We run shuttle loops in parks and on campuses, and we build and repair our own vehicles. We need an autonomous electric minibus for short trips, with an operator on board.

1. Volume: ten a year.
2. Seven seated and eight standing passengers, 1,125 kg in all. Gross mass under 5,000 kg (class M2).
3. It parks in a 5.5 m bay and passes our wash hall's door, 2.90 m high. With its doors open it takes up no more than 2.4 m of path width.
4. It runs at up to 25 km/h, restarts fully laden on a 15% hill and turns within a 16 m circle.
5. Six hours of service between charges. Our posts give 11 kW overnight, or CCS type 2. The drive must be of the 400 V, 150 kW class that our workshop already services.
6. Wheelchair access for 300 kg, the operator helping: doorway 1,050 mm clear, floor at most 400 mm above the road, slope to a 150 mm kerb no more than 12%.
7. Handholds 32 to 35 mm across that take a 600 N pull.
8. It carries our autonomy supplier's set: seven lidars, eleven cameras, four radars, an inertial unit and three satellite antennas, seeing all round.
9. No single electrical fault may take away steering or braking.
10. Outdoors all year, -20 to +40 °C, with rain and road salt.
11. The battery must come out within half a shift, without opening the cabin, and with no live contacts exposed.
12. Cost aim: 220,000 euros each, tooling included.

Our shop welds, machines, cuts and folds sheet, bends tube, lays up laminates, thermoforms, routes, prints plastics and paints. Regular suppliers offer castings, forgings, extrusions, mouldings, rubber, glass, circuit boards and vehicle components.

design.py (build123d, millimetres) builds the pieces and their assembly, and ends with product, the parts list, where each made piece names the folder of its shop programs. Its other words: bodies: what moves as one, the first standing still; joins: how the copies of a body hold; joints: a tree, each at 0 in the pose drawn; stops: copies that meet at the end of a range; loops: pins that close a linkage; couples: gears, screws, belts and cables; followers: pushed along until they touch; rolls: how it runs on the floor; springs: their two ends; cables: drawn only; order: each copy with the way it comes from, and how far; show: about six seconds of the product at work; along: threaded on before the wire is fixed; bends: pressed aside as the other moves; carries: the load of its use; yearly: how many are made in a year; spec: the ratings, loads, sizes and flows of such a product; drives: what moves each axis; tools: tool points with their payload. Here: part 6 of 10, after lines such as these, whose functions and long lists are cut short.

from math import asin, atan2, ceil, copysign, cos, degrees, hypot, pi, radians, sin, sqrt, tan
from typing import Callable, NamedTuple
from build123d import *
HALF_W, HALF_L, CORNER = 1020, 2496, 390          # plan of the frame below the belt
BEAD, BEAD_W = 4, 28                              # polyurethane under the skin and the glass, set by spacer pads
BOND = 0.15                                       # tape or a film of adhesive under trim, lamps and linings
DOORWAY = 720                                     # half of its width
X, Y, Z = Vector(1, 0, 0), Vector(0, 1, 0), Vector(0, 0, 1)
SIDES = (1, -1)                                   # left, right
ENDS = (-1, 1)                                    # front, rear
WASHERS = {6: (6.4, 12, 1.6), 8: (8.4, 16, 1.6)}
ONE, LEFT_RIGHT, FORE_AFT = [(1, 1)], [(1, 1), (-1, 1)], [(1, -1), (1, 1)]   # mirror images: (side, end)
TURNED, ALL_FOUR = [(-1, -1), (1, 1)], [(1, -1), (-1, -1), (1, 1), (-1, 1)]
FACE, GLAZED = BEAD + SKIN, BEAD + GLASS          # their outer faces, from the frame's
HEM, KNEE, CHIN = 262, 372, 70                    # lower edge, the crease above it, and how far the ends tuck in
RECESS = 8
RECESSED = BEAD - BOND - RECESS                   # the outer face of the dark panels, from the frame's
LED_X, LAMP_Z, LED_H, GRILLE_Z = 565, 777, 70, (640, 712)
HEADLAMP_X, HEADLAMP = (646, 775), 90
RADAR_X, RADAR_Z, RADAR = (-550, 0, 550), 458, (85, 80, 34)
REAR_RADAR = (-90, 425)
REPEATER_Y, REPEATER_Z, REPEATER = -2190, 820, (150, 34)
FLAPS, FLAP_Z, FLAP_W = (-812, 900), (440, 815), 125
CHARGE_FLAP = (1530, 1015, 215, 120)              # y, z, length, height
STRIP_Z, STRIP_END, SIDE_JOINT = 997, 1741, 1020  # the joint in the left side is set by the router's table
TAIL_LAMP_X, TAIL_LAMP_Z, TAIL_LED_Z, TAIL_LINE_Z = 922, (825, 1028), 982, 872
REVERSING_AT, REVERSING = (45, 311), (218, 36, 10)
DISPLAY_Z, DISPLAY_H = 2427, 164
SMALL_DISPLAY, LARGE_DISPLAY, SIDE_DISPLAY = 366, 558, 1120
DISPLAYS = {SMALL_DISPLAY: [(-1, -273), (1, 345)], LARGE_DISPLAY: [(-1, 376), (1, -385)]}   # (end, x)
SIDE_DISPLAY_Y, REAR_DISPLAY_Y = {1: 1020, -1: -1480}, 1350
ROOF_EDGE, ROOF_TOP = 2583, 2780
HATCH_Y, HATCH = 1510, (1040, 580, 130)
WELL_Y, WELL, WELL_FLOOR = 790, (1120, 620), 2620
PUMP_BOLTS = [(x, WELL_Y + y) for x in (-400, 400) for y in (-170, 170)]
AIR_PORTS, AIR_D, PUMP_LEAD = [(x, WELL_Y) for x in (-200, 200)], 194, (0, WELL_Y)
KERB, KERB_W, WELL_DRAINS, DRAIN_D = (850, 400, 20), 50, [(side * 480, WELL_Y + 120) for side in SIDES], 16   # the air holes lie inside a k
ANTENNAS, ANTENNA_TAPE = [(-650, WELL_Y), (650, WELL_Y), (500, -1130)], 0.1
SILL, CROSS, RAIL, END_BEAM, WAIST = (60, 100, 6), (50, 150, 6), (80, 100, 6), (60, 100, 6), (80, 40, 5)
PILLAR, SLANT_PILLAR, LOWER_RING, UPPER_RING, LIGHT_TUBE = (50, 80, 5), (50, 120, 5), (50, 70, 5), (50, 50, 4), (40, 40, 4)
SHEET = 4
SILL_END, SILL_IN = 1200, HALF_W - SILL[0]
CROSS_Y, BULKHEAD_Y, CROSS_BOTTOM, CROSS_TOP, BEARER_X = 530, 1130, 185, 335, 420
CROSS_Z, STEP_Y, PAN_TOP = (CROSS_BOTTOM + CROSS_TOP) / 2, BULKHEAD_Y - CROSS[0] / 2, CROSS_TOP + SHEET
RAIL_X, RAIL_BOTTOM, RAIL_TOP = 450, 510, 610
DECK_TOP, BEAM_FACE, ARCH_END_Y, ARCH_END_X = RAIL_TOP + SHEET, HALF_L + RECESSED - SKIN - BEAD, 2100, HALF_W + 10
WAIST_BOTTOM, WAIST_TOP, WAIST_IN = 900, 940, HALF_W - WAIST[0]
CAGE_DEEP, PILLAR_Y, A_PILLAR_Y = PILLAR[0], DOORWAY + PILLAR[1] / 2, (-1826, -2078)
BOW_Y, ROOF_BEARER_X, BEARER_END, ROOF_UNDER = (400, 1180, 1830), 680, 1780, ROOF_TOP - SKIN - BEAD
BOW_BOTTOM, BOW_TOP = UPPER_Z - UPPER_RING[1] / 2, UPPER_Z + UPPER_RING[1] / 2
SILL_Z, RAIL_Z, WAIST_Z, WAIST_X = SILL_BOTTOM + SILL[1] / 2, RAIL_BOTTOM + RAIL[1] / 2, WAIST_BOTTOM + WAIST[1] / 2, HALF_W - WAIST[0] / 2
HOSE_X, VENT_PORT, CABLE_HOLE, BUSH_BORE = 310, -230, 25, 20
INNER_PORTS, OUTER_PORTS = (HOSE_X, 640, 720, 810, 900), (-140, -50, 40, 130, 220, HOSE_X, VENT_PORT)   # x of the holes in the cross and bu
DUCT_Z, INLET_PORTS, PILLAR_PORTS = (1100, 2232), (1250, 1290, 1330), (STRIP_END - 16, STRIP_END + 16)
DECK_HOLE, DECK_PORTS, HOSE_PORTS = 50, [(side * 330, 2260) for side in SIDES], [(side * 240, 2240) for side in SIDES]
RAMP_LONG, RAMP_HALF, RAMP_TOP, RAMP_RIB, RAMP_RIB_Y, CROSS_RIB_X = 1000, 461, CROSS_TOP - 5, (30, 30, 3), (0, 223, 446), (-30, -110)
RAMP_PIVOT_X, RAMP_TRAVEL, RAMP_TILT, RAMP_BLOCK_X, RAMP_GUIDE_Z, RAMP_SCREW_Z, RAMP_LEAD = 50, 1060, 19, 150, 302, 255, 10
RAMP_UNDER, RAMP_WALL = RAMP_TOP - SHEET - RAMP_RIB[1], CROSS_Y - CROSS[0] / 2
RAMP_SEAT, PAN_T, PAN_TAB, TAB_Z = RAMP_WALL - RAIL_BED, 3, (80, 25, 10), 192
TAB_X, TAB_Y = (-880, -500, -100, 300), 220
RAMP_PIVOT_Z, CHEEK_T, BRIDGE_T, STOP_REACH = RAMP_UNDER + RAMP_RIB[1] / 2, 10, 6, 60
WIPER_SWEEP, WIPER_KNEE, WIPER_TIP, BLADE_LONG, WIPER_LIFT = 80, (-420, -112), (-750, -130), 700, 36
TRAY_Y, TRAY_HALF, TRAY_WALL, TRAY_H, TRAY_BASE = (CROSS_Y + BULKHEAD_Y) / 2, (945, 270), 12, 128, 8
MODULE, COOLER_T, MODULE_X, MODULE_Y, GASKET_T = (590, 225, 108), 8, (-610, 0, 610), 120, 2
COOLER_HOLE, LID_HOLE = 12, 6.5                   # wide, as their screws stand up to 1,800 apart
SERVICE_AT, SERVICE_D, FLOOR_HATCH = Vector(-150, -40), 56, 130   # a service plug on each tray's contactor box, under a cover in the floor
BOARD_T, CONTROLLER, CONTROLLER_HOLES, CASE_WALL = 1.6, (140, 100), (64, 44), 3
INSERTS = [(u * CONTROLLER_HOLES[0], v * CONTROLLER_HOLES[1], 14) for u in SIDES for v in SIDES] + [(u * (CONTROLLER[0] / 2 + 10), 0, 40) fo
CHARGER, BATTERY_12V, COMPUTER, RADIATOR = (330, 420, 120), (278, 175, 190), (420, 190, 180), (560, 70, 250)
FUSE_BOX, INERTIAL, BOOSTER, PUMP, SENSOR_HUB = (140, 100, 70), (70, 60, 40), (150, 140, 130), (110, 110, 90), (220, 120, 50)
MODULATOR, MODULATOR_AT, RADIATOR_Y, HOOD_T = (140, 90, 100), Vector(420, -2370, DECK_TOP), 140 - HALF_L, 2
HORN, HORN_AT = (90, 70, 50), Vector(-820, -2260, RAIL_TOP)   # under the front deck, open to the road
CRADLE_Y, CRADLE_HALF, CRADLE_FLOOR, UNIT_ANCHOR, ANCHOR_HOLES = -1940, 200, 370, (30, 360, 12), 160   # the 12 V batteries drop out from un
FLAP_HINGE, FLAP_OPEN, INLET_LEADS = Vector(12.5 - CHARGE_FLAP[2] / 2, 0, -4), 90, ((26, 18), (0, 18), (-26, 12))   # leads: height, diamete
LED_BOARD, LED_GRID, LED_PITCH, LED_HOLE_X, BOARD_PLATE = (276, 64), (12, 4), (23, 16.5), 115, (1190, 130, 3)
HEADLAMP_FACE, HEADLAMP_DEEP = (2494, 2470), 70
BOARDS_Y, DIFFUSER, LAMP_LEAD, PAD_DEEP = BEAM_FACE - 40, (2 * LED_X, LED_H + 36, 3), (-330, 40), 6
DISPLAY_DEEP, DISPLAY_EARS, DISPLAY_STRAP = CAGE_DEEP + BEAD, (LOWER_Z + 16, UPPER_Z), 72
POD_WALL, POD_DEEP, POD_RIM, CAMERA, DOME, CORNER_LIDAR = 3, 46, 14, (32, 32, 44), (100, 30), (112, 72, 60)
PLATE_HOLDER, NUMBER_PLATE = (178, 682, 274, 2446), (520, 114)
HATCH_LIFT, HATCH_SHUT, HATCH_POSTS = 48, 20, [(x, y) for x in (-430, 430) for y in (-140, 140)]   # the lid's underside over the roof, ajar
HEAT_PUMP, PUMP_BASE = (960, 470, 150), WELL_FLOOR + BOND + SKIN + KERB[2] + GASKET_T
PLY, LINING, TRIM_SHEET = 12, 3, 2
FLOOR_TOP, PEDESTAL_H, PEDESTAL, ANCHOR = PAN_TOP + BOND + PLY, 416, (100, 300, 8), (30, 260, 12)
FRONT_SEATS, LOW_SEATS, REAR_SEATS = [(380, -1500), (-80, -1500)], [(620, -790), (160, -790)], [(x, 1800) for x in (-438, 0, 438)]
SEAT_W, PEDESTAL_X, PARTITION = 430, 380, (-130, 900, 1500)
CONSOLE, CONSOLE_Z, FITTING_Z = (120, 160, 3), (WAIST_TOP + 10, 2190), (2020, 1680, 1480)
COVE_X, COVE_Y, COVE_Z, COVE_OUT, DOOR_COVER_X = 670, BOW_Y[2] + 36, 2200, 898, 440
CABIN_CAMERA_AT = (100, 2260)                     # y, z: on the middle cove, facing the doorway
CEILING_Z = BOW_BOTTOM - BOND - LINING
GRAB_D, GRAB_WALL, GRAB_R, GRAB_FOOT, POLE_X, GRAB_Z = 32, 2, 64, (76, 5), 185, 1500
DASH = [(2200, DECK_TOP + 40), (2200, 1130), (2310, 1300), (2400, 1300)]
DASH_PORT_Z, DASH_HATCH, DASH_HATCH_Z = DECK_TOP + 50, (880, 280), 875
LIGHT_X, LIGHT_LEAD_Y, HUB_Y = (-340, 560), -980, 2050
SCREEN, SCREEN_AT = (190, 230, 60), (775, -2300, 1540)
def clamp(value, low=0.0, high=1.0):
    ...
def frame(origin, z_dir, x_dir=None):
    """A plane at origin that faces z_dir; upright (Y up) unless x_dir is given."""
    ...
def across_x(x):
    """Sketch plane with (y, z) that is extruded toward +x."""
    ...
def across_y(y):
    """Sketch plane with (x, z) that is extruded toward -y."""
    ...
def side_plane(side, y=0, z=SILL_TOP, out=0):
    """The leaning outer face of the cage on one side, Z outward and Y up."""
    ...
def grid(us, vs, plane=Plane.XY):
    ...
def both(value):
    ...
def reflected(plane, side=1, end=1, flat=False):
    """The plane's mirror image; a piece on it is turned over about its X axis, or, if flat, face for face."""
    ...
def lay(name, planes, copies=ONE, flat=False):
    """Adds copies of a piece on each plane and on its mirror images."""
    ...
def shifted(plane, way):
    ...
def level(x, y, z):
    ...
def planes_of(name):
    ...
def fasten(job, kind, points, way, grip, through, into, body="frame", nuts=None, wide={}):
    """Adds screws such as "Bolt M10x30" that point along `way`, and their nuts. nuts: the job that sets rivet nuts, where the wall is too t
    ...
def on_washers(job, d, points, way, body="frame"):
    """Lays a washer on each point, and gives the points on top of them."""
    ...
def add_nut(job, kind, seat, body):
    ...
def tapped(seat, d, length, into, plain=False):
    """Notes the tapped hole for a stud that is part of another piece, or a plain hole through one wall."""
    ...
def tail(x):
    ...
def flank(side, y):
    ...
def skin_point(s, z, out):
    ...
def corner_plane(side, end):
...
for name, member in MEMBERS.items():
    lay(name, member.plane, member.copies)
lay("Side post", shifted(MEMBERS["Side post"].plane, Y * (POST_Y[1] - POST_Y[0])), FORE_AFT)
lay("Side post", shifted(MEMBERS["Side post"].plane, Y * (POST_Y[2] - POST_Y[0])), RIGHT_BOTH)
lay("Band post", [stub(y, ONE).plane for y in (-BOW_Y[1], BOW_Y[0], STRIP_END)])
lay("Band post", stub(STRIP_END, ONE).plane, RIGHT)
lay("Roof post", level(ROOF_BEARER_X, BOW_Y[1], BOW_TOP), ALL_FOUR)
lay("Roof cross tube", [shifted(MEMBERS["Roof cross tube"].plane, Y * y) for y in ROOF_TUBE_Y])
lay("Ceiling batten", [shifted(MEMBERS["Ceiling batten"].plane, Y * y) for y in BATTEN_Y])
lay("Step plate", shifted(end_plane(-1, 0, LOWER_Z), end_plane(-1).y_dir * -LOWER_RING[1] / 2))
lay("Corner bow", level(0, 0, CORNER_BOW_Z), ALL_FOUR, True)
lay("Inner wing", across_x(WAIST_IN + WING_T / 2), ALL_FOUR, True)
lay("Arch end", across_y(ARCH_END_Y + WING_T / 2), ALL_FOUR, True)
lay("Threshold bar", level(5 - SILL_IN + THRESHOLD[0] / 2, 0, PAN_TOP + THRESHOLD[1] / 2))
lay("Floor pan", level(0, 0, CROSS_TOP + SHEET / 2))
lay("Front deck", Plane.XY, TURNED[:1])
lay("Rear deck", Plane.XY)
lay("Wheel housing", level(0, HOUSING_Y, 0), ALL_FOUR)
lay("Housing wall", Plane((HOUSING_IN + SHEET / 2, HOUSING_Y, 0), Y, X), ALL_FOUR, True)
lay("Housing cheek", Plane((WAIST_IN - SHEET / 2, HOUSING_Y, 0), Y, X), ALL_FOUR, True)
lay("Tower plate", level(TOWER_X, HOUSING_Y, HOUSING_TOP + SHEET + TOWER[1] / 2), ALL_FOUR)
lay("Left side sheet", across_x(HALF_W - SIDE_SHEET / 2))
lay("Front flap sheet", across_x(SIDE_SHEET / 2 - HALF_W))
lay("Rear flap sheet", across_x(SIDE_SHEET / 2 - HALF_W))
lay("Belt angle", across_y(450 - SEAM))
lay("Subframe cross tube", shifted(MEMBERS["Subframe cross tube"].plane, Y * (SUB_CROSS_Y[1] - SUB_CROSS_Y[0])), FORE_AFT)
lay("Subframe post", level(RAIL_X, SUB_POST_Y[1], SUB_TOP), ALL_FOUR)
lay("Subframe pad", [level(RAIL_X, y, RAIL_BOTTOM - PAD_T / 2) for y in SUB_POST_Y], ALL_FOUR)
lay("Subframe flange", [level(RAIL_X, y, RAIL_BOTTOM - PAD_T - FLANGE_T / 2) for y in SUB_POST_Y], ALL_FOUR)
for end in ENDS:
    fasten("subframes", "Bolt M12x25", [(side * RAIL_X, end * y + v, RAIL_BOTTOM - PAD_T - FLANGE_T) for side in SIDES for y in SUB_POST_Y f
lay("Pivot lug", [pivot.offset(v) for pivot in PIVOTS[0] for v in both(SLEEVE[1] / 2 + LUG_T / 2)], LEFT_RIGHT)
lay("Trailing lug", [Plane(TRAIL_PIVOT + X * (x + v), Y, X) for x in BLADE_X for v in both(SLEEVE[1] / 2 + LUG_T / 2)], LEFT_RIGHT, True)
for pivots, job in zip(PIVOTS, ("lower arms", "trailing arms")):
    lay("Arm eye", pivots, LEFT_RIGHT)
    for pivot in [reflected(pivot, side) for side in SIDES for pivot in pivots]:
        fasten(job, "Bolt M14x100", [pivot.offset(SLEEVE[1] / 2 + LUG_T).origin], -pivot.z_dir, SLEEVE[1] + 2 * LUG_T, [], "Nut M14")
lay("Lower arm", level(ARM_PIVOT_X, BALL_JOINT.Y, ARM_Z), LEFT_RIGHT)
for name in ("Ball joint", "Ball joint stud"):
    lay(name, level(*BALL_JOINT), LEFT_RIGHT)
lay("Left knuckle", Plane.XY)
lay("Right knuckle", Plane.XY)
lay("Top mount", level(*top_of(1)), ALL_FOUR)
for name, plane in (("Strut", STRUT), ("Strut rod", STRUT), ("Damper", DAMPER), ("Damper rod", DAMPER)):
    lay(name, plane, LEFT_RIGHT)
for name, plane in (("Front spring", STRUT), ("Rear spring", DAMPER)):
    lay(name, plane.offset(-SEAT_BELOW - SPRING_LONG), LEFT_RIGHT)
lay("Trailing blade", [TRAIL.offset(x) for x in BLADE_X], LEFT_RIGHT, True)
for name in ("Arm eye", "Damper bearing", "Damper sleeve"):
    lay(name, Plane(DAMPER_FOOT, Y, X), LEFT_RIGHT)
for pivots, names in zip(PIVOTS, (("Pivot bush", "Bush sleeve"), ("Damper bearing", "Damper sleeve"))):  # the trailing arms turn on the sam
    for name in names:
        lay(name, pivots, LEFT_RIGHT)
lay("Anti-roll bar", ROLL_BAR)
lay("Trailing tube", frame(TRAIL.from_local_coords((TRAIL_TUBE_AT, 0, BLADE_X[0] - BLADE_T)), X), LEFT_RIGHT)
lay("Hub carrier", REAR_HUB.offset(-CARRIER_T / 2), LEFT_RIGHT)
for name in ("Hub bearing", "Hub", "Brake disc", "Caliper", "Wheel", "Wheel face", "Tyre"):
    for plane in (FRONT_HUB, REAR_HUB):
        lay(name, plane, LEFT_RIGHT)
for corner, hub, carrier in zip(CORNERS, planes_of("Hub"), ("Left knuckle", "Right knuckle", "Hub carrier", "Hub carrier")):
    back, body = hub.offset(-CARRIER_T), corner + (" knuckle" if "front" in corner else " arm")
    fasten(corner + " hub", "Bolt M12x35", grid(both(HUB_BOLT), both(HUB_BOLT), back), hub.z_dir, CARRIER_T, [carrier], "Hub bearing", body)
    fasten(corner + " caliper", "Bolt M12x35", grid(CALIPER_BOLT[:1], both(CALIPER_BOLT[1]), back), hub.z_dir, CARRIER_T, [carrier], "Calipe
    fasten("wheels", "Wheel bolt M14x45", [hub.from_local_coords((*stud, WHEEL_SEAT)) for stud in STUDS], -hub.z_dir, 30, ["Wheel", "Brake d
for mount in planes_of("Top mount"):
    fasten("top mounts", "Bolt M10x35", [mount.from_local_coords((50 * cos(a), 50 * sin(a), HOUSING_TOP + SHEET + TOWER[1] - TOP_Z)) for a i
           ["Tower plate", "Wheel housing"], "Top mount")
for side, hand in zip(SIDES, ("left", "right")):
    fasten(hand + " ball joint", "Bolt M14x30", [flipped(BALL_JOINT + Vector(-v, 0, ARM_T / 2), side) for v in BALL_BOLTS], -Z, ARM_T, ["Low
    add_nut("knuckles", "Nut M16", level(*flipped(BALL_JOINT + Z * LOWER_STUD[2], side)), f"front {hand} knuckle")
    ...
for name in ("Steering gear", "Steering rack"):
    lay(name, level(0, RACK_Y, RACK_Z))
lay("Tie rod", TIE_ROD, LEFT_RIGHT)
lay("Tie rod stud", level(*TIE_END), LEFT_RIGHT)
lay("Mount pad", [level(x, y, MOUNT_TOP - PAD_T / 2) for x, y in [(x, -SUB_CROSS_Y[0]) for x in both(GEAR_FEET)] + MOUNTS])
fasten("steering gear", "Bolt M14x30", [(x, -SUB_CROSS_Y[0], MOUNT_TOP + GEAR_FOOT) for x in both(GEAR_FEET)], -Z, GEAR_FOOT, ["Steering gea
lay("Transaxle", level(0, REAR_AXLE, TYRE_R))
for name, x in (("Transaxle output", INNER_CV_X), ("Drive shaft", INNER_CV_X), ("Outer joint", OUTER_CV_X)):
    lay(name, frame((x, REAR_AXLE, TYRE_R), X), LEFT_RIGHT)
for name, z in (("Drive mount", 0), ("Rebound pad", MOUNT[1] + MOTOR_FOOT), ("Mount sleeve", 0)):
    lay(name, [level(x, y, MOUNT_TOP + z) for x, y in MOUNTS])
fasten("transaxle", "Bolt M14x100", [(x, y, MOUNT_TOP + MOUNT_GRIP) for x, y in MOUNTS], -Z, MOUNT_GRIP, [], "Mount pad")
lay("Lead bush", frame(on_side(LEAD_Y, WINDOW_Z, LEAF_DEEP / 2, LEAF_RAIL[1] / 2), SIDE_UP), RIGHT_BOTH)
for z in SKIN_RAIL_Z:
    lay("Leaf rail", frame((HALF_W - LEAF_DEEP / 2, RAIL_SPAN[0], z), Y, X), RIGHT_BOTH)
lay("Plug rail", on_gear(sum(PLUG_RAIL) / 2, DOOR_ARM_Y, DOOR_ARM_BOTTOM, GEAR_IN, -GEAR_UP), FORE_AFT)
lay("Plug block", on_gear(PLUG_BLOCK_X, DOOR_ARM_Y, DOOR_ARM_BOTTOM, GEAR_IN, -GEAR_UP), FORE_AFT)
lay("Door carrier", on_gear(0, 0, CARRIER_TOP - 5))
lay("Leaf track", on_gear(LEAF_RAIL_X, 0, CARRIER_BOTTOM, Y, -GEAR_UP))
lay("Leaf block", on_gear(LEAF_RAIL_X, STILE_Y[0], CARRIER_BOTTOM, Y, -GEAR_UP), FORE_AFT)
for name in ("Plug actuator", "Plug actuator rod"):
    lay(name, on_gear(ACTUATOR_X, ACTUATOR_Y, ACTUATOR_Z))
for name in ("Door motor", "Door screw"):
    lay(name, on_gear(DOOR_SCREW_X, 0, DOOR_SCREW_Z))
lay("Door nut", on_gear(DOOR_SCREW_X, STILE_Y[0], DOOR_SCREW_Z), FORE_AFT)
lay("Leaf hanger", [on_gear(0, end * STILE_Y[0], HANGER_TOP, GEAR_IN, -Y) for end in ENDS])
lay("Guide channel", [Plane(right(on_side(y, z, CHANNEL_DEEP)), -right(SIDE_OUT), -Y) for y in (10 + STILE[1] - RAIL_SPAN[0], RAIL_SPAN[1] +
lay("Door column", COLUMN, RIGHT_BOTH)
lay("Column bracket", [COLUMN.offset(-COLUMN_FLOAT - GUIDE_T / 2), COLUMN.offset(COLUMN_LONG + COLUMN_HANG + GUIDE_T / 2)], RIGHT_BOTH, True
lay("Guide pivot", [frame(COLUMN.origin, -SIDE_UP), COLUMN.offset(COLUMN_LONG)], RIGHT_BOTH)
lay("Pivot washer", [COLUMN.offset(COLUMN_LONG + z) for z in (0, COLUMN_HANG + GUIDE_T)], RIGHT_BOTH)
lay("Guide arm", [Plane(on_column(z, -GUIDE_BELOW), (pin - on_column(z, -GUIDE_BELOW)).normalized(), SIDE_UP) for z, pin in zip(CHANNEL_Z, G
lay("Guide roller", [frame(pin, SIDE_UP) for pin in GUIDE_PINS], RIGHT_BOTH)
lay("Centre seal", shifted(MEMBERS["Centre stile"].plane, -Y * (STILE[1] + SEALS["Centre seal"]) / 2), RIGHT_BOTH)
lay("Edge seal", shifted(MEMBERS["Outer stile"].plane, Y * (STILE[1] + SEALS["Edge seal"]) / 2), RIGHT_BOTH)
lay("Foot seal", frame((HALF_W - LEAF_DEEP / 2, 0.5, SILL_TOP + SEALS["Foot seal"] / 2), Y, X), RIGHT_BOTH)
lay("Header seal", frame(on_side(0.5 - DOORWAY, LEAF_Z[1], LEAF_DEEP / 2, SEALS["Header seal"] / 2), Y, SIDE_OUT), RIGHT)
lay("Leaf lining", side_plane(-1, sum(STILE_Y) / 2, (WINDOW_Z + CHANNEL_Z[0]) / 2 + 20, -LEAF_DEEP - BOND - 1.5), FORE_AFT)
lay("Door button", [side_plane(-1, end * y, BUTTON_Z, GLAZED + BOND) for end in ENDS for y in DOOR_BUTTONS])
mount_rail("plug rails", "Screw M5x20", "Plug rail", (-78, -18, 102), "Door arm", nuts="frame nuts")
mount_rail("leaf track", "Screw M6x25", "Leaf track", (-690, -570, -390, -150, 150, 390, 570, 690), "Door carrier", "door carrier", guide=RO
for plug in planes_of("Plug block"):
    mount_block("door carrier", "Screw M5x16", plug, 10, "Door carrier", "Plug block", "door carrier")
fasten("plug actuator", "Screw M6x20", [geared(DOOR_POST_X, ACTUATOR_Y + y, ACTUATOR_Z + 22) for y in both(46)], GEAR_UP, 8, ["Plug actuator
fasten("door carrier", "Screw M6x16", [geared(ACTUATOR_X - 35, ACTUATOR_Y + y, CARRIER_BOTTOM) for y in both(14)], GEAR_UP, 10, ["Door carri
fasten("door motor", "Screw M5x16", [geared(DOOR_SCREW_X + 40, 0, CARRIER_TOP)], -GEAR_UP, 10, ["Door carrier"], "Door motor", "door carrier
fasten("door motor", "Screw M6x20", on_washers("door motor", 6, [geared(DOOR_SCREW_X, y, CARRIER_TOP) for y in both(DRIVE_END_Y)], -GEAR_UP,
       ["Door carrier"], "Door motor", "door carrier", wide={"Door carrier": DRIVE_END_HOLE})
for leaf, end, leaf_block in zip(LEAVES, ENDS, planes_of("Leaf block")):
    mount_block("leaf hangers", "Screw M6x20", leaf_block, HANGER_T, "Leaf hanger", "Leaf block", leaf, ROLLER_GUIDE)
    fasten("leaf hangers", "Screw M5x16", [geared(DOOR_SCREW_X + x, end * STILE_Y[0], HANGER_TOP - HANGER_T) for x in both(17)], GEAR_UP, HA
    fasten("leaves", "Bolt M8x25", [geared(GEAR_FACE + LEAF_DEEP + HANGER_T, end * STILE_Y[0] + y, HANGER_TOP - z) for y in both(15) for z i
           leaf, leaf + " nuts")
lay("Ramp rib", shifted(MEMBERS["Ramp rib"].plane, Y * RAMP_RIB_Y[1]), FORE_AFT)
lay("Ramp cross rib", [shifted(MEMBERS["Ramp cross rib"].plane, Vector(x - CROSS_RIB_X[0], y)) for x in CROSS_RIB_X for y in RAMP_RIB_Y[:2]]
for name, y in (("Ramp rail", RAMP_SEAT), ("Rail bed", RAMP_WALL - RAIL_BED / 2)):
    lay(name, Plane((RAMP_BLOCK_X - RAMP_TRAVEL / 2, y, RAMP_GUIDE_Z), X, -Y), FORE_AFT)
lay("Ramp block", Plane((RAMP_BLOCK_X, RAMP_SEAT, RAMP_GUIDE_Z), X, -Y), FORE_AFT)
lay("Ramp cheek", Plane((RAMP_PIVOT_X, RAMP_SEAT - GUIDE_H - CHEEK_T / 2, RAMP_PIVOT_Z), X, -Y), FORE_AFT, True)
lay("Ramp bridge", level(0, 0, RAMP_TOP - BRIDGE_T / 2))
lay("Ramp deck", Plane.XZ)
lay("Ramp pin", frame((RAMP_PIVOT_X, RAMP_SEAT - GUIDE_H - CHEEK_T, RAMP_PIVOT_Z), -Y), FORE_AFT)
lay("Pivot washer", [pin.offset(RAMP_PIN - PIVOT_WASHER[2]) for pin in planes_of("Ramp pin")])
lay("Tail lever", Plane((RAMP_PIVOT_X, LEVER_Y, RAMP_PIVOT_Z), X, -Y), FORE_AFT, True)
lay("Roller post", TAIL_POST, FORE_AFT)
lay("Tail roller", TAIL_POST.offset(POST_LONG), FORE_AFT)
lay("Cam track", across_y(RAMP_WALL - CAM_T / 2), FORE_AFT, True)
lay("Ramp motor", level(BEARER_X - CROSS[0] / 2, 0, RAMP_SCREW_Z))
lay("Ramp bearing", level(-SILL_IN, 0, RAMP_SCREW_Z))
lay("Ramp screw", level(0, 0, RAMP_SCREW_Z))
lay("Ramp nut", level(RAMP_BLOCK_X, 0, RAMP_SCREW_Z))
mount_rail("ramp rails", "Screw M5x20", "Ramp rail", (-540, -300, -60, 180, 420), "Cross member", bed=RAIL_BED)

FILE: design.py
for ramp_block, pin, roller, end in zip(planes_of("Ramp block"), planes_of("Ramp pin"), planes_of("Tail roller"), ENDS):
    mount_block("ramp carriage", "Screw M5x16", ramp_block, CHEEK_T, "Ramp cheek", "Ramp block", "ramp carriage")
    tapped(pin, 10, CHEEK_T, "Ramp cheek")
    tapped(roller, 10, 14, "Roller post")
    fasten("ramp stops", "Bolt M8x40", [(RAMP_PIVOT_X - STOP_REACH, end * (RAMP_RIB_Y[2] - RAMP_RIB[0] / 2), RAMP_PIVOT_Z)], end * Y, 0, [], "Ramp side rib", "ramp", "ramp nuts")
fasten("ramp drive", "Screw M6x16", [(BEARER_X - CROSS[0] / 2 - 10, y, RAMP_SCREW_Z + z) for y in both(40) for z in both(28)], X, 10, ["Ramp motor"], "Floor bearer")
fasten("ramp drive", "Screw M6x16", [(10 - SILL_IN, y, RAMP_SCREW_Z - 2) for y in both(33)], -X, 10, ["Ramp bearing"], "Sill")
fasten("ramp nut", "Screw M6x16", [(RAMP_BLOCK_X + 15, y, RAMP_TOP - BRIDGE_T - 10) for y in both(33)], Z, 10, ["Ramp nut"], "Ramp bridge", "ramp carriage")
lay("Pan tab", [level(x, RAMP_WALL - PAN_TAB[1] / 2, TAB_Z) for x in TAB_X] + [Plane((x, TAB_Y, TAB_Z), Y, Z) for x in (PAN_TAB[1] / 2 - SILL_IN, BEARER_X - (CROSS[0] + PAN_TAB[1]) / 2)], FORE_AFT)
lay("Ramp pan", level(0, 0, TAB_Z - (PAN_TAB[2] + PAN_T) / 2))
fasten("ramp pan", "Button screw M5x12", [tab.offset(-PAN_TAB[2] / 2 - PAN_T).origin for tab in planes_of("Pan tab")], Z, PAN_T, ["Ramp pan"], "Pan tab")

BLADE_WAY = (WIPER.from_local_coords(WIPER_KNEE) - WIPER.from_local_coords(WIPER_TIP)).normalized()
for name in ("Wiper motor", "Wiper spindle"):
    lay(name, WIPER)
lay("Wiper arm", WIPER.offset(WIPER_LIFT))
lay("Wiper blade", frame(WIPER.from_local_coords((*WIPER_TIP, BOND)), WIPER.z_dir, BLADE_WAY))
add_nut("wiper arm", "Nut M10", WIPER.offset(WIPER_LIFT + 5), "wiper")
fasten("wiper blade", "Button screw M4x16", grid((0, 30), [0], planes_of("Wiper blade")[0].offset(WIPER_LIFT + 5 - BOND)), -WIPER.z_dir, 5, ["Wiper arm"], "Wiper blade", "wiper")
fasten("wiper motor", "Screw M6x20", grid((-135, -70), [-5], WIPER.offset(-GLAZED - CAGE_DEEP - 6)), WIPER.z_dir, 6, ["Wiper motor"], "Front cant rail", nuts="frame nuts")
TRAYS = [reflected(TRAY, 1, end) for end in ENDS]
lay("Tray base", TRAY.offset(-TRAY_BASE / 2), FORE_AFT)
for name, out in (("Inner tray side", -1), ("Outer tray side", 1)):
    lay(name, [shifted(tray, Y * end * out * (TRAY_HALF[1] - TRAY_WALL / 2)) for tray, end in zip(TRAYS, ENDS)])
lay("Tray end", [Plane(tray.origin + X * x, Y, Z) for tray in TRAYS for x in both(TRAY_HALF[0] - TRAY_WALL / 2)])
# What each port of the front and the rear tray carries; the plugs pull out from outside the frame, and the tray then drops free
PORT_USE = {-1: {HOSE_X: "Coolant", 720: "Signal", 810: "Power", 900: "Power"}, 1: {HOSE_X: "Coolant", 720: "Signal", -140: "Signal", **dict.fromkeys((640, 810, 900, -50, 40, 130, 220), "Power")}}
for end in ENDS:
    for out, ports in ((-1, INNER_PORTS), (1, OUTER_PORTS)):
        for x in ports:
            use = PORT_USE[end].get(x)
            for name in (use + " socket", use + " plug") if use else ("Burst vent" if x == VENT_PORT else "Port cap",):
                lay(name, frame((x, end * (TRAY_Y + out * TRAY_HALF[1]), CROSS_Z), end * out * Y))
lay("Cable bush", frame((BEARER_X + CROSS[0] / 2, -90, CROSS_Z), X))
lay("Cable bush", [level(-WAIST_X, y, WAIST_TOP) for y in INLET_PORTS])
lay("Cable bush", [frame((side * WAIST_X, y, WAIST_BOTTOM), -Z) for side, y in ((1, PILLAR_PORTS[0]), (1, PILLAR_PORTS[1]), (-1, PILLAR_PORTS[1]))])
lay("Blanking plug", [frame((-WAIST_X, -y, WAIST_BOTTOM), -Z) for y in (*INLET_PORTS, PILLAR_PORTS[1])])
lay("Pillar grommet", [frame(on_side(STRIP_END, z) + way * PILLAR[1] / 2, way) for z in DUCT_Z for way in (Y, -Y)], LEFT_RIGHT)
lay("Deck grommet", level(*DECK_PORTS[0], DECK_TOP), ALL_FOUR)
lay("Deck grommet", [level(x, -y, DECK_TOP) for x, y in HOSE_PORTS])
lay("Lid gasket", TRAY.offset(TRAY_H), FORE_AFT)
TRAY_LIDS = ["Front tray lid", "Rear tray lid"]
for name, tray in zip(TRAY_LIDS, TRAYS):
    lay(name, tray.offset(TRAY_H + GASKET_T + 1.5))
lay("Cooling plate", TRAY, FORE_AFT)
SLOTS = [shifted(tray, Vector(x, y, COOLER_T)) for tray in TRAYS for x in MODULE_X for y in both(MODULE_Y)]
for name, slots in (("Battery module", [SLOTS[k] for k in (0, 1, 2, 3, 4, 6, 7, 8, 11)]), ("Contactor box", [SLOTS[5], SLOTS[9]]), ("Battery monitor", [SLOTS[10]])):
    lay(name, slots)
    for slot in slots:
        fasten(("front", "rear")[slot.origin.Y > 0] + " modules", "Screw M8x45", grid(both(MODULE[0] / 2 - 13), [0], slot.offset(29)), -Z, 29 + COOLER_T, [name, "Cooling plate"], "Tray base",
               wide={"Cooling plate": COOLER_HOLE})
SERVICE_PLUGS = [box.origin + SERVICE_AT for box in planes_of("Contactor box")]
lay("Service plug", [level(spot.X, spot.Y, CROSS_BOTTOM + TRAY_H + GASKET_T) for spot in SERVICE_PLUGS])
lay("Floor cover", [level(spot.X, spot.Y, FLOOR_TOP) for spot in SERVICE_PLUGS])
for tray, where, lid in zip(TRAYS, ("front", "rear"), TRAY_LIDS):
    rim, out = tray.offset(TRAY_H + GASKET_T + 3), copysign(TRAY_HALF[1] - TRAY_WALL / 2, tray.origin.Y)
    for wall, spots in (("Inner tray side", grid(range(-900, 901, 300), [-out], rim)), ("Outer tray side", grid(range(-900, 901, 300), [out], rim)),
                        ("Tray end", grid(both(TRAY_HALF[0] - TRAY_WALL / 2), [0], rim))):
        fasten(where + " tray lid", "Button screw M5x12", spots, -Z, 3 + GASKET_T, [lid, "Lid gasket"], wall, wide={lid: LID_HOLE})
    for y, member in ((CROSS_Y, "Cross member"), (BULKHEAD_Y, "Bulkhead member")):
        fasten("trays", "Bolt M10x30", [(x, copysign(y, tray.origin.Y), CROSS_BOTTOM - TRAY_BASE) for x in (-860, -260, 260, 860)], Z, TRAY_BASE, ["Tray base"], member, nuts="frame nuts")

CHARGER_X, CRADLE_BOLT_X = (SILL_IN + BEARER_X) / 2, CRADLE_HALF + 28
lay("Unit anchor", [level(CHARGER_X + x, 0, CROSS_TOP - UNIT_ANCHOR[2] / 2) for x in both(CHARGER[0] / 2 + 13)] + [level(x, CRADLE_Y, RAIL_TOP - UNIT_ANCHOR[2] / 2) for x in both(CRADLE_BOLT_X)])
stand("charger", "Charger", [Plane((CHARGER_X, 0, CROSS_TOP - UNIT_ANCHOR[2]), X, -Z)], CHARGER, "Unit anchor", both(ANCHOR_HOLES), None)
lay("Battery cradle", across_y(CRADLE_Y))
stand("12 V batteries", "Auxiliary battery", [Plane((x, CRADLE_Y, CRADLE_FLOOR), Y, Z) for x in both(95)], BATTERY_12V, "Battery cradle", nuts="cradle nuts")
fasten("cradle", "Bolt M8x16", grid(both(CRADLE_BOLT_X), both(ANCHOR_HOLES), level(0, CRADLE_Y, RAIL_TOP - UNIT_ANCHOR[2] - SHEET)), Z, SHEET, ["Battery cradle"], "Unit anchor")
stand("deck units", "Computer", [level(0, HALF_L - 190, DECK_TOP)], COMPUTER)
stand("deck units", "Radiator", [level(0, RADIATOR_Y, DECK_TOP)], RADIATOR)
fasten("hood", "Button screw M5x12", [(x, RADIATOR_Y, DECK_TOP + RADIATOR[2] + HOOD_T) for x in both(200)], -Z, HOOD_T, ["Radiator hood"], "Radiator")
stand("deck units", "Brake booster", [level(620, 210 - HALF_L, DECK_TOP)], BOOSTER)
stand("deck units", "Coolant pump", [level(-620, 220 - HALF_L, DECK_TOP)], PUMP)
stand("deck units", "Fuse box", [level(-170, 2060, DECK_TOP), level(-420, -2350, DECK_TOP)], FUSE_BOX)
stand("deck units", "Inertial unit", [level(-170, 1900, DECK_TOP)], INERTIAL)
CASE = level(190, 2060, DECK_TOP)
stand("deck units", "Controller case", [CASE], (CONTROLLER[0] + 30,))
stand("deck units", "Brake modulator", [level(*MODULATOR_AT)], MODULATOR)
lay("Cable entry", [frame(CASE.origin + Vector(0, y, 28), Y) for y in both(CONTROLLER[1] / 2 + 12 + CASE_WALL / 2)])
lay("Controller board", CASE.offset(14))
lay("Controller lid", CASE.offset(41))
lay("Threaded insert", [shifted(CASE, Vector(spot)) for spot in INSERTS])
fasten("controller", "Screw M3x6", [CASE.origin + Vector(spot) + Z * BOARD_T for spot in INSERTS[:4]], -Z, BOARD_T, [], "Threaded insert")
fasten("controller lid", "Screw M3x6", [CASE.origin + Vector(spot) + Z * 2 for spot in INSERTS[4:]], -Z, 2, ["Controller lid"], "Threaded insert")

INLET = frame((-HALF_W - BEAD, *CHARGE_FLAP[:2]), -X)
lay("Inlet box", INLET)
lay("Charge inlet", INLET.offset(-68))
lay("Flap magnet", shifted(INLET.offset(-4), -Y * (CHARGE_FLAP[2] / 2 - 10)))
HINGE = Plane(INLET.from_local_coords(FLAP_HINGE), INLET.x_dir, INLET.z_dir)
for name in ("Flap hinge", "Flap hinge leaf"):
    lay(name, HINGE)
lay("Threaded insert", [frame(spot, -X) for spot in grid([9], both(14), HINGE.offset(-14))])
fasten("flap hinge", "Screw M3x8", grid([9], both(14), HINGE.offset(-11)), X, 3, ["Flap hinge"], "Threaded insert")
lay("Charge flap", INLET.offset(0.5))
fasten("inlet", "Button screw M5x12", grid(both(55), [30], INLET.offset(-72)), -X, 4, ["Inlet box"], "Charge inlet")
for y, sheet in zip(FLAPS, ("Front flap sheet", "Rear flap sheet")):
    flap = frame((-HALF_W - FACE / 2, y, sum(FLAP_Z) / 2), -X)
    lay("Service flap", flap)
    fasten("flaps", "Button screw M6x25", on_washers("flaps", 6, grid([0], both(125), flap.offset(FACE / 2)), X), X, FACE + WASHERS[6][2], ["Service flap"], sheet, nuts="frame nuts")

FASCIA_BACK = frame((0, -BEAM_FACE - BEAD, LAMP_Z), -Y)
FRONT_BOARDS, REAR_BOARDS = frame((0, -BOARDS_Y, LAMP_Z), -Y), frame((0, HALF_L - 40, TAIL_LED_Z), Y)
lay("Front board plate", FRONT_BOARDS.offset(-BOARD_PLATE[2] / 2))
lay("Board plate", shifted(REAR_BOARDS, Vector(0, -BOARD_PLATE[2] / 2, -15)))
lay("Lamp seal", FRONT_BOARDS)
lay("Tail light strip", shifted(REAR_BOARDS.offset(BOND), Z * (TAIL_LINE_Z - TAIL_LED_Z)))
for name, plane, carrier in (("White LED board", FRONT_BOARDS, "Front board plate"), ("Red LED board", REAR_BOARDS, "Board plate")):
    boards = [shifted(plane, X * k * (LED_BOARD[0] + 2)) for k in (-1.5, -0.5, 0.5, 1.5)]
    lay(name, boards)
    for board in boards:
        fasten("lamp boards", "Screw M3x6", grid(both(LED_HOLE_X), [0], board.offset(BOARD_T)), -plane.z_dir, BOARD_T, [], carrier)
lay("Lamp diffuser", FASCIA_BACK.offset(-BOND - 1.5))
lay("Lamp mask", FASCIA_BACK)
lay("Grille", shifted(FASCIA_BACK.offset(-BOND - 2), Z * (sum(GRILLE_Z) / 2 - LAMP_Z)))
for x, y in zip(HEADLAMP_X, HEADLAMP_FACE):
    back = HEADLAMP_DEEP - y
    for name in ("Headlamp", "Headlamp ring"):
        lay(name, frame((x, back, LAMP_Z), -Y), LEFT_RIGHT)
    for side in SIDES:
        lay("Lamp bracket", Plane((side * x, back, DECK_TOP), Y, X))
        fasten("headlamps", "Screw M5x10", [(side * x + u, back + 3, LAMP_Z) for u in both(25)], -Y, 3, ["Lamp bracket"], "Headlamp")
for side, wing in zip(SIDES, (LEFT_FRONT_WING, RIGHT_FRONT_WING)):
    lay("Repeater", shifted(wing.plane, skin_point(flank(side, REPEATER_Y), REPEATER_Z, FACE) - wing.plane.origin))
for name in ("Rear indicator", "Position lamp"):
    lay(name, shifted(TAIL_BEZEL.plane, Z * TAIL_LINE_Z), LEFT_RIGHT)
lay("Stop lamp", level(0, 0, TAIL_LED_Z - 4), LEFT_RIGHT, True)
for name, z in (("Front indicator", LAMP_Z), ("Fascia backing", sum(GRILLE_Z) / 2)):
    lay(name, level(0, 0, z), [(1, -1), (-1, -1)], True)
lay("Reversing lamp", frame(skin_point(tail(REVERSING_AT[0]), REVERSING_AT[1], RECESSED + BOND), (0, KNEE - HEM, -CHIN)))
SPACER_Y = HALF_L + RECESSED + (BOND + RECESS) / 2
lay("Spacer strip", [frame((x, -SPACER_Y, RAIL_Z), -Y) for x in both(305)] + [frame((120, SPACER_Y, RAIL_Z), Y)])
lay("Plate holder", across_x(sum(PLATE_HOLDER[:2]) / 2))
lay("Number plate", frame((330, HALF_L + RECESSED + BOND + 1, REAR_RADAR[1] + 18), Y))

for name, width in (("Small display", SMALL_DISPLAY), ("Large display", LARGE_DISPLAY)):
    lay(name, [display_plane(*spot) for spot in DISPLAYS[width]])
lay("Large display", side_plane(-1, REAR_DISPLAY_Y, DISPLAY_Z, BEAD))
lay("Side display", [side_plane(side, y, DISPLAY_Z, BEAD) for side, y in SIDE_DISPLAY_Y.items()])
for name, width in (("Small display", SMALL_DISPLAY), ("Large display", LARGE_DISPLAY), ("Side display", SIDE_DISPLAY)):
    for plane in planes_of(name):
        where = ("Left", "Right")[plane.z_dir.X < 0] if abs(plane.z_dir.X) > 0.5 else ("Rear", "Front")[plane.z_dir.Y < 0]
        for rail, v in zip((where + " cant rail", where + " roof rail"), ear_levels()):
            fasten("displays", "Button screw M6x16", grid(both(width / 2 - DISPLAY_STRAP), [v], plane.offset(-DISPLAY_DEEP - 3)), plane.z_dir, 3, [name], rail, nuts="frame nuts")
for spot in ("front dome", "rear dome", "door dome"):
    lay("Dome pod", POD_PLANES[spot])
    mount_sensor("Dome lidar", POD_PLANES[spot].offset(POD_WALL - 24), 30, "Dome pod")
    mount_sensor("Camera", shifted(POD_PLANES[spot].offset(POD_WALL - 24), POD_PLANES[spot].x_dir * 72), 10, "Dome pod")
lay("Side dome pod", POD_PLANES["side dome"])
mount_sensor("Dome lidar", POD_PLANES["side dome"].offset(POD_WALL - 24), 30, "Side dome pod")
for name, spot in (("Camera pod", "side camera"), ("Front column pod", "front column"), ("Rear column pod", "rear column")):
    lay(name, POD_PLANES[spot])
    for x, y in POD_LEADS[name]:
        seat = shifted(POD_PLANES[spot].offset(POD_WALL - 36), POD_PLANES[spot].y_dir * y)
        mount_sensor(*(("Rear lidar", seat, 25) if (spot, y) == ("rear column", 36) else ("Camera", seat, 10)), name)
for side, name in zip(SIDES, ("Left corner pod", "Right corner pod")):
    lay(name, corner_plane(side, -1))
    mount_sensor("Corner lidar", corner_plane(side, -1).offset(POD_WALL + 6 - CORNER_LIDAR[2]), 40, name)
    seat = corner_plane(side, -1).offset(POD_WALL - CORNER_CAMERA[2])
    mount_sensor("Camera", shifted(seat, seat.x_dir * side * CORNER_CAMERA[0]), 10, name)

for plane in [frame((x, RADAR[2] - BEAM_FACE - FACE - 1, RADAR_Z), -Y) for x in RADAR_X] + [frame((REAR_RADAR[0], BEAM_FACE + FACE + 1 - RADAR[2], REAR_RADAR[1]), Y)]:
    lay("Radar", plane)
    lay("Radar plate", shifted(plane.offset(-SHEET / 2), Z * (RAIL_BOTTOM - plane.origin.Z)))
    fasten("radars", "Screw M5x10", grid(both(28), [0], plane.offset(-SHEET)), plane.z_dir, SHEET, ["Radar plate"], "Radar")

for name in ("Hatch frame", "Hatch seal", "Hatch lid"):
    lay(name, level(0, HATCH_Y, ROOF_TOP + BOND), FORE_AFT)
lay("Hatch handle", level(130, HATCH_Y + HATCH[1] / 2 - 90, ROOF_TOP + BOND + HATCH_LIFT - 26), FORE_AFT)
lay("Well kerb", level(0, WELL_Y, PUMP_BASE - GASKET_T - KERB[2] / 2))
lay("Kerb gasket", level(0, WELL_Y, PUMP_BASE - GASKET_T / 2))
lay("Heat pump", level(0, WELL_Y, PUMP_BASE))
fasten("heat pump", "Bolt M8x50", [(*spot, PUMP_BASE + 8) for spot in PUMP_BOLTS], -Z, PUMP_BASE + 8 - WELL_FLOOR, ["Heat pump", "Kerb gasket", "Well kerb"], "Pump bearer", nuts="frame nuts")
lay("Air duct", [level(*spot, BOW_BOTTOM) for spot in AIR_PORTS])
lay("Antenna", [level(*spot, ROOF_TOP + ANTENNA_TAPE) for spot in ANTENNAS])
for name in ("Front floor", "Middle floor", "Rear floor"):
    lay(name, level(0, 0, FLOOR_TOP - PLY / 2))
for spots, z, way in ((FRONT_SEATS + REAR_SEATS, DECK_TOP, 1), (LOW_SEATS, FLOOR_TOP, -1)):
    for x, y in spots:
        side, t = copysign(1, x), PEDESTAL[2]
        lay("Seat", Plane((x, y, z + PEDESTAL_H), way * X, Z))
        x = x if z < DECK_TOP else clamp(x, *both(PEDESTAL_X))
        lay("Seat pedestal", Plane((x, y, z), side * X, -side * Y))
        studs = [(x + side * 14, y + v) for v in both(110)]
        kind, grip, through = ("Bolt M10x35", FLOOR_TOP - CROSS_TOP, ["Front floor", "Floor pan"]) if z < DECK_TOP else ("Bolt M10x25", SHEET, [deck_at(y)])
        fasten("pedestals", kind, [(*stud, z + t) for stud in studs], -Z, t + grip, ["Seat pedestal", *through], "Seat anchor")
        lay("Seat anchor", level(x + side * 14, y, z - grip - ANCHOR[2] / 2))
        fasten("seats", "Bolt M10x20", [(*stud, z + PEDESTAL_H - t) for stud in studs], Z, t, ["Seat pedestal"], "Seat")
lay("Partition", across_y(SHEET + PLY / 2 - STEP_Y))
fasten("partition", "Button screw M8x30", on_washers("partition", 8, [(x, SHEET + PLY - STEP_Y, z) for x in (-60, 300, 860) for z in (410, 560)], -Y), -Y, PLY + WASHERS[8][2], ["Partition"], "Front deck",
       nuts="frame nuts")
lay("Left wall panel", across_x(WAIST_IN - BOND - LINING / 2))
lay("Right wall panel", across_x(WAIST_IN - BOND - LINING / 2), RIGHT_BOTH, True)
lay("Wall return", across_y(DOORWAY + PILLAR[1] + BOND + LINING / 2), RIGHT_BOTH, True)
LINING_PLANE = side_plane(1, out=-CAGE_DEEP - BOND - LINING / 2)
lay("Left window panel", LINING_PLANE)
lay("Right window panel", LINING_PLANE, RIGHT_BOTH, True)
lay("A pillar cover", LINING_PLANE, LEFT_RIGHT, True)
lay("Rear pillar cover", LINING_PLANE, LEFT_RIGHT, True)
lay("Slanted pillar cover", LINING_PLANE)
lay("Side cove", across_y((COVE_Y + DOORWAY) / 2), ALL_FOUR, True)
lay("Middle cove", Plane.XZ)
lay("Door cover", Plane.XZ, RIGHT, True)
lay("End cove", Plane.YZ, FORE_AFT, True)
COVE_SCREWS = [("Side cove", "Pole bow", both(COVE_X - 35), both(BOW_Y[1])), ("Side cove", "End bow", both(COVE_X - 35), both(BOW_Y[2])), ("Middle cove", "Roof bow", [COVE_X - 35], both(BOW_Y[0])),
               ("Middle cove", "Ceiling batten", [COVE_X - 35], [0]), ("Door cover", "Roof bow", [35 - DOOR_COVER_X], both(BOW_Y[0])), ("Door cover", "Ceiling batten", [35 - DOOR_COVER_X], [0]),
               ("End cove", "End bow", (-500, 0, 500), both(BOW_Y[2]))]
for name, into, xs, ys in COVE_SCREWS:
    fasten("end coves" if name == "End cove" else "coves", "Button screw M5x12", grid(xs, ys, Plane.XY.offset(BOW_BOTTOM - TRIM_SHEET)), Z, TRIM_SHEET, [name], into, nuts="frame nuts")
lay("Sensor hub", level(0, HUB_Y, COVE_Z + TRIM_SHEET), FORE_AFT)
fasten("sensor hubs", "Button screw M5x12", grid(both(SENSOR_HUB[0] / 2 + 13), both(HUB_Y), Plane.XY.offset(COVE_Z)), Z, TRIM_SHEET, ["End cove"], "Sensor hub")
lay("Middle ceiling", level(0, 0, CEILING_Z + LINING / 2))
lay("End ceiling", level(0, 0, CEILING_Z + LINING / 2), TURNED)
lay("Light line", [Plane((x, 0, CEILING_Z - BOND), Y, -Z) for x in LIGHT_X])
lay("Dash", Plane.XY, TURNED)
for end in ENDS:
    fasten("dashes", "Button screw M5x12", [(x, end * (DASH[0][0] - 22), DECK_TOP + TRIM_SHEET) for x in (-380, -130, 130, 380)], -Z, TRIM_SHEET, ["Dash"], deck_at(end), nuts="frame nuts")
    lid, name = frame((0, end * (DASH[0][0] - TRIM_SHEET), DASH_HATCH_Z), -end * Y), "Front dash lid" if end < 0 else "Rear dash lid"
    lay(name, lid)
    fasten("dash lids", "Button screw M5x12", grid((-360, 0, 360), both(DASH_HATCH[1] / 2 + 16), lid.offset(TRIM_SHEET / 2)), end * Y, TRIM_SHEET, [name], "Dash", nuts="dash nuts")
    lay("Deck grommet", [frame((x, end * (DASH[0][0] - TRIM_SHEET / 2), DASH_PORT_Z), -end * Y) for x, _ in DECK_PORTS])
    lay("Pole", level(end * POLE_X, end * BOW_Y[1], DECK_TOP + GRAB_FOOT[1]))
    foot("poles", level(end * POLE_X, end * BOW_Y[1], DECK_TOP), [], deck_at(end))
    foot("poles", Plane((end * POLE_X, end * BOW_Y[1], CEILING_Z), X, -Z), ["End ceiling"], "Pole bow", LINING + BOND)
    for name, z, high in (("Emergency release", FITTING_Z[0], 58), ("Intercom", FITTING_Z[1], 60)):
        face = shifted(inward(console_face(end, z)), Y * end * 32)
        lay(name, face)
        fasten("consoles", "Button screw M4x16", grid([0], both(high), face.offset(7)), -face.z_dir, 7, [name], CONSOLES[end], nuts="console nuts")
    for z in FITTING_Z:
        tapped(shifted(inward(console_face(end, z)), Y * end * 32), 16, CONSOLE[2] + 1, CONSOLES[end], plain=True)
    tapped(frame(right(on_side(end * (DOORWAY + 2), 2110, CAGE_DEEP + 30)), -end * Y), 8, CONSOLE[2] + 1, CONSOLES[end], plain=True)
    lay("Door button", shifted(inward(console_face(end, FITTING_Z[2], BOND)), Y * end * 32))
    lay("Door light", Plane(right(on_side(end * (DOORWAY + 2 - BOND), 1710, CAGE_DEEP + 30)), right(SIDE_UP).cross(-end * Y), -end * Y))
    feet = [Plane(inward(console_face(end, z)).origin - Y * end * 38, right(SIDE_UP), -right(SIDE_OUT)) for z in DOOR_RAIL_Z]
    lay("Door rail", feet[0].offset(GRAB_FOOT[1]))
    for plane in feet:
        foot("door rails", plane, [], CONSOLES[end])
for name, member, end, cover, into in (("Front grab rail", A_PILLAR, -1, "A pillar cover", "Right A pillar"), ("Rear grab rail", REAR_PILLAR, 1, "Rear pillar cover", "Rear pillar")):
    seat = Plane(right(pillar_at(member, GRAB_Z)), right(member.plane.z_dir), -right(SIDE_OUT))
    lay(name, Plane(seat.offset(GRAB_FOOT[1]).origin, -end * Y, seat.z_dir))
    foot("grab rails", seat, [cover], into, LINING + BOND)
    foot("grab rails", Plane(right(on_side(end * (DOORWAY + 2 + CONSOLE[1]), GRAB_Z, WINDOW_RAIL_DEEP)), right(SIDE_UP), end * Y), [], CONSOLES[end])
STOP = Plane(pillar_at(A_PILLAR, GRAB_Z + 160), A_PILLAR.plane.z_dir, -SIDE_OUT)
lay("Stop station", STOP)
lay("Stop button", STOP.offset(52))
fasten("stop station", "Button screw M6x25", grid(both(47), [0], STOP.offset(6)), SIDE_OUT, 6 + LINING + BOND, ["Stop station", "A pillar cover"], "Left A pillar", nuts="frame nuts")
DASH_TOP = DASH[3][1] + TRIM_SHEET / 2
SCREEN_FOOT = Vector(SCREEN_AT) + Vector(-30, SCREEN[2] / 2, -SCREEN[1] / 2)
lay("Screen bracket", Plane((SCREEN_FOOT.X, SCREEN_AT[1], DASH_TOP), Y, X))
lay("Operator screen", frame(SCREEN_AT, Y))
fasten("screen", "Button screw M4x16", [SCREEN_FOOT + Vector(x, 0, -4) for x in both(25)], Z, 4, ["Screen bracket"], "Operator screen")
CABIN_CAMERA = frame((COVE_X - TRIM_SHEET / 2, *CABIN_CAMERA_AT), -X)
lay("Camera", CABIN_CAMERA)
fasten("cabin camera", "Screw M3x6", grid(both(10), [0], CABIN_CAMERA.offset(-TRIM_SHEET)), -X, TRIM_SHEET, ["Middle cove"], "Camera")
tapped(CABIN_CAMERA, 8, TRIM_SHEET + 1, "Middle cove", plain=True)
stand("horn", "Horn", [Plane(HORN_AT, X, -Z)], HORN)

def placed(part, name):
    return [place * part for place in places[name]]


if __name__ == "__main__":
    assembly = Compound(children=[
        *placed(make_cowl(), "Cowl"),  # Cowl
        *placed(make_bumper(), "Bumper"),  # Bumper
        *placed(make_fascia(), "Fascia"),  # Fascia
        *placed(make_right_front_wing(), "Right front wing"),  # Right front wing
        *placed(make_left_front_wing(), "Left front wing"),  # Left front wing
        *placed(make_right_rear_wing(), "Right rear wing"),  # Right rear wing
        *placed(make_left_rear_wing(), "Left rear wing"),  # Left rear wing
        *placed(make_left_side_panel(), "Left side panel"),  # Left side panel
        *placed(make_tail_panel(), "Tail panel"),  # Tail panel
        *placed(make_tail_corner(), "Tail corner"),  # Tail corner
        *placed(make_plate_recess(), "Plate recess"),  # Plate recess
        *placed(make_tail_bezel(), "Tail bezel"),  # Tail bezel
        *placed(make_tail_lens(), "Tail lens"),  # Tail lens
        *placed(make_front_door_skin(), "Front door skin"),  # Front door skin
        *placed(make_rear_door_skin(), "Rear door skin"),  # Rear door skin
        *placed(make_front_band(), "Front band"),  # Front band
        *placed(make_rear_band(), "Rear band"),  # Rear band
        *placed(make_left_front_band_corner(), "Left front band corner"),  # Left front band corner
        *placed(make_left_rear_band_corner(), "Left rear band corner"),  # Left rear band corner
        *placed(make_right_front_band_corner(), "Right front band corner"),  # Right front band corner
        *placed(make_right_rear_band_corner(), "Right rear band corner"),  # Right rear band corner
        *placed(make_ribbed_roof(), "Ribbed roof"),  # Ribbed roof
        *placed(make_well_roof(), "Well roof"),  # Well roof
        *placed(make_right_front_band(), "Right front band"),  # Right front band
        *placed(make_door_band(), "Door band"),  # Door band
        *placed(make_right_rear_band(), "Right rear band"),  # Right rear band
        *placed(make_right_front_pane(), "Right front pane"),  # Right front pane
        *placed(make_right_rear_pane(), "Right rear pane"),  # Right rear pane
        *placed(make_front_door_pane(), "Front door pane"),  # Front door pane
        *placed(make_rear_door_pane(), "Rear door pane"),  # Rear door pane
        *placed(make_left_front_band(), "Left front band"),  # Left front band
        *placed(make_left_rear_band(), "Left rear band"),  # Left rear band
        *placed(make_left_end_band(), "Left end band"),  # Left end band
        *placed(make_left_front_pane(), "Left front pane"),  # Left front pane
        *placed(make_left_rear_pane(), "Left rear pane"),  # Left rear pane
        *placed(make_belt_strip(), "Belt strip"),  # Belt strip
        *placed(make_side_badge(), "Side badge"),  # Side badge
        *placed(make_windscreen(), "Windscreen"),  # Windscreen
        *placed(make_left_rear_screen(), "Left rear screen"),  # Left rear screen
        *placed(make_right_rear_screen(), "Right rear screen"),  # Right rear screen
        *placed(make_left_corner_rail(), "Left corner rail"),  # Left corner rail
        *placed(make_right_corner_rail(), "Right corner rail"),  # Right corner rail
        *placed(make_screen_hoop(), "Screen hoop"),  # Screen hoop
        *placed(make_threshold_seal(), "Threshold seal"),  # Threshold seal
        *placed(make_radiator_hood(), "Radiator hood"),  # Radiator hood
        *placed(make_glazing_bead(), "Glazing bead"),  # Glazing bead
        *placed(make_skin_bead(), "Skin bead"),  # Skin bead
        *placed(make_roof_bead(), "Roof bead"),  # Roof bead
        *placed(make_tail_line(), "Tail line"),  # Tail line
        *placed(make_roof_cap(), "Roof cap"),  # Roof cap
        *placed(make_sill_cover(), "Sill cover"),  # Sill cover
        *placed(make_front_valance(), "Front valance"),  # Front valance
        *placed(make_rear_valance(), "Rear valance"),  # Rear valance
        *placed(make_leaf_bead(), "Leaf bead"),  # Leaf bead
        *placed(make_sill(), "Sill"),  # Sill
        *placed(make_cross_member(), "Cross member"),  # Cross member
        *placed(make_bulkhead_member(), "Bulkhead member"),  # Bulkhead member
        *placed(make_floor_bearer(), "Floor bearer"),  # Floor bearer
        *placed(make_riser(), "Riser"),  # Riser
        *placed(make_main_rail(), "Main rail"),  # Main rail
        *placed(make_end_beam(), "End beam"),  # End beam
        *placed(make_side_post(), "Side post"),  # Side post
        *placed(make_left_waist_rail(), "Left waist rail"),  # Left waist rail
        *placed(make_right_waist_rail(), "Right waist rail"),  # Right waist rail
        *placed(make_lamp_upright(), "Lamp upright"),  # Lamp upright
        *placed(make_cowl_rail(), "Cowl rail"),  # Cowl rail
        *placed(make_waist_tie(), "Waist tie"),  # Waist tie
        *placed(make_door_pillar(), "Door pillar"),  # Door pillar
        *placed(make_left_a_pillar(), "Left A pillar"),  # Left A pillar
        *placed(make_right_a_pillar(), "Right A pillar"),  # Right A pillar
        *placed(make_rear_pillar(), "Rear pillar"),  # Rear pillar
        *placed(make_slanted_pillar(), "Slanted pillar"),  # Slanted pillar
        *placed(make_left_front_window_rail(), "Left front window rail"),  # Left front window rail
        *placed(make_left_rear_window_rail(), "Left rear window rail"),  # Left rear window rail
        *placed(make_right_front_window_rail(), "Right front window rail"),  # Right front window rail
        *placed(make_right_rear_window_rail(), "Right rear window rail"),  # Right rear window rail
        *placed(make_left_cant_rail(), "Left cant rail"),  # Left cant rail
        *placed(make_right_cant_rail(), "Right cant rail"),  # Right cant rail
        *placed(make_door_header(), "Door header"),  # Door header
        *placed(make_front_cant_rail(), "Front cant rail"),  # Front cant rail
        *placed(make_rear_cant_rail(), "Rear cant rail"),  # Rear cant rail
        *placed(make_cant_tie(), "Cant tie"),  # Cant tie
        *placed(make_band_post(), "Band post"),  # Band post
        *placed(make_left_roof_rail(), "Left roof rail"),  # Left roof rail
        *placed(make_right_roof_rail(), "Right roof rail"),  # Right roof rail
        *placed(make_front_roof_rail(), "Front roof rail"),  # Front roof rail
        *placed(make_rear_roof_rail(), "Rear roof rail"),  # Rear roof rail
        *placed(make_roof_tie(), "Roof tie"),  # Roof tie
        *placed(make_roof_bow(), "Roof bow"),  # Roof bow
        *placed(make_pole_bow(), "Pole bow"),  # Pole bow
        *placed(make_end_bow(), "End bow"),  # End bow
        *placed(make_roof_post(), "Roof post"),  # Roof post
        *placed(make_roof_bearer(), "Roof bearer"),  # Roof bearer
        *placed(make_pump_bearer(), "Pump bearer"),  # Pump bearer
        *placed(make_roof_cross_tube(), "Roof cross tube"),  # Roof cross tube
        *placed(make_hatch_trimmer(), "Hatch trimmer"),  # Hatch trimmer
        *placed(make_ceiling_batten(), "Ceiling batten"),  # Ceiling batten
        *placed(make_screen_rail(), "Screen rail"),  # Screen rail
        *placed(make_left_rail_leg(), "Left rail leg"),  # Left rail leg
        *placed(make_right_rail_leg(), "Right rail leg"),  # Right rail leg
        *placed(make_front_screen_prop(), "Front screen prop"),  # Front screen prop
        *placed(make_rear_screen_prop(), "Rear screen prop"),  # Rear screen prop
        *placed(make_screen_post(), "Screen post"),  # Screen post
        *placed(make_subframe_rail(), "Subframe rail"),  # Subframe rail
        *placed(make_subframe_cross_tube(), "Subframe cross tube"),  # Subframe cross tube
        *placed(make_subframe_post(), "Subframe post"),  # Subframe post
        *placed(make_door_arm(), "Door arm"),  # Door arm
        *placed(make_door_arm_post(), "Door arm post"),  # Door arm post
        *placed(make_actuator_beam(), "Actuator beam"),  # Actuator beam
        *placed(make_centre_stile(), "Centre stile"),  # Centre stile
        *placed(make_outer_stile(), "Outer stile"),  # Outer stile
        *placed(make_leaf_rail(), "Leaf rail"),  # Leaf rail
        *placed(make_kick_rail(), "Kick rail"),  # Kick rail
        *placed(make_middle_leaf_rail(), "Middle leaf rail"),  # Middle leaf rail
        *placed(make_ramp_rib(), "Ramp rib"),  # Ramp rib
        *placed(make_ramp_side_rib(), "Ramp side rib"),  # Ramp side rib
        *placed(make_ramp_cross_rib(), "Ramp cross rib"),  # Ramp cross rib
        *placed(make_front_console(), "Front console"),  # Front console
        *placed(make_rear_console(), "Rear console"),  # Rear console
        *placed(make_step_plate(), "Step plate"),  # Step plate
        *placed(make_corner_bow(), "Corner bow"),  # Corner bow
        *placed(make_inner_wing(), "Inner wing"),  # Inner wing
        *placed(make_arch_end(), "Arch end"),  # Arch end
        *placed(make_threshold_bar(), "Threshold bar"),  # Threshold bar
        *placed(make_floor_pan(), "Floor pan"),  # Floor pan
        *placed(make_front_deck(), "Front deck"),  # Front deck
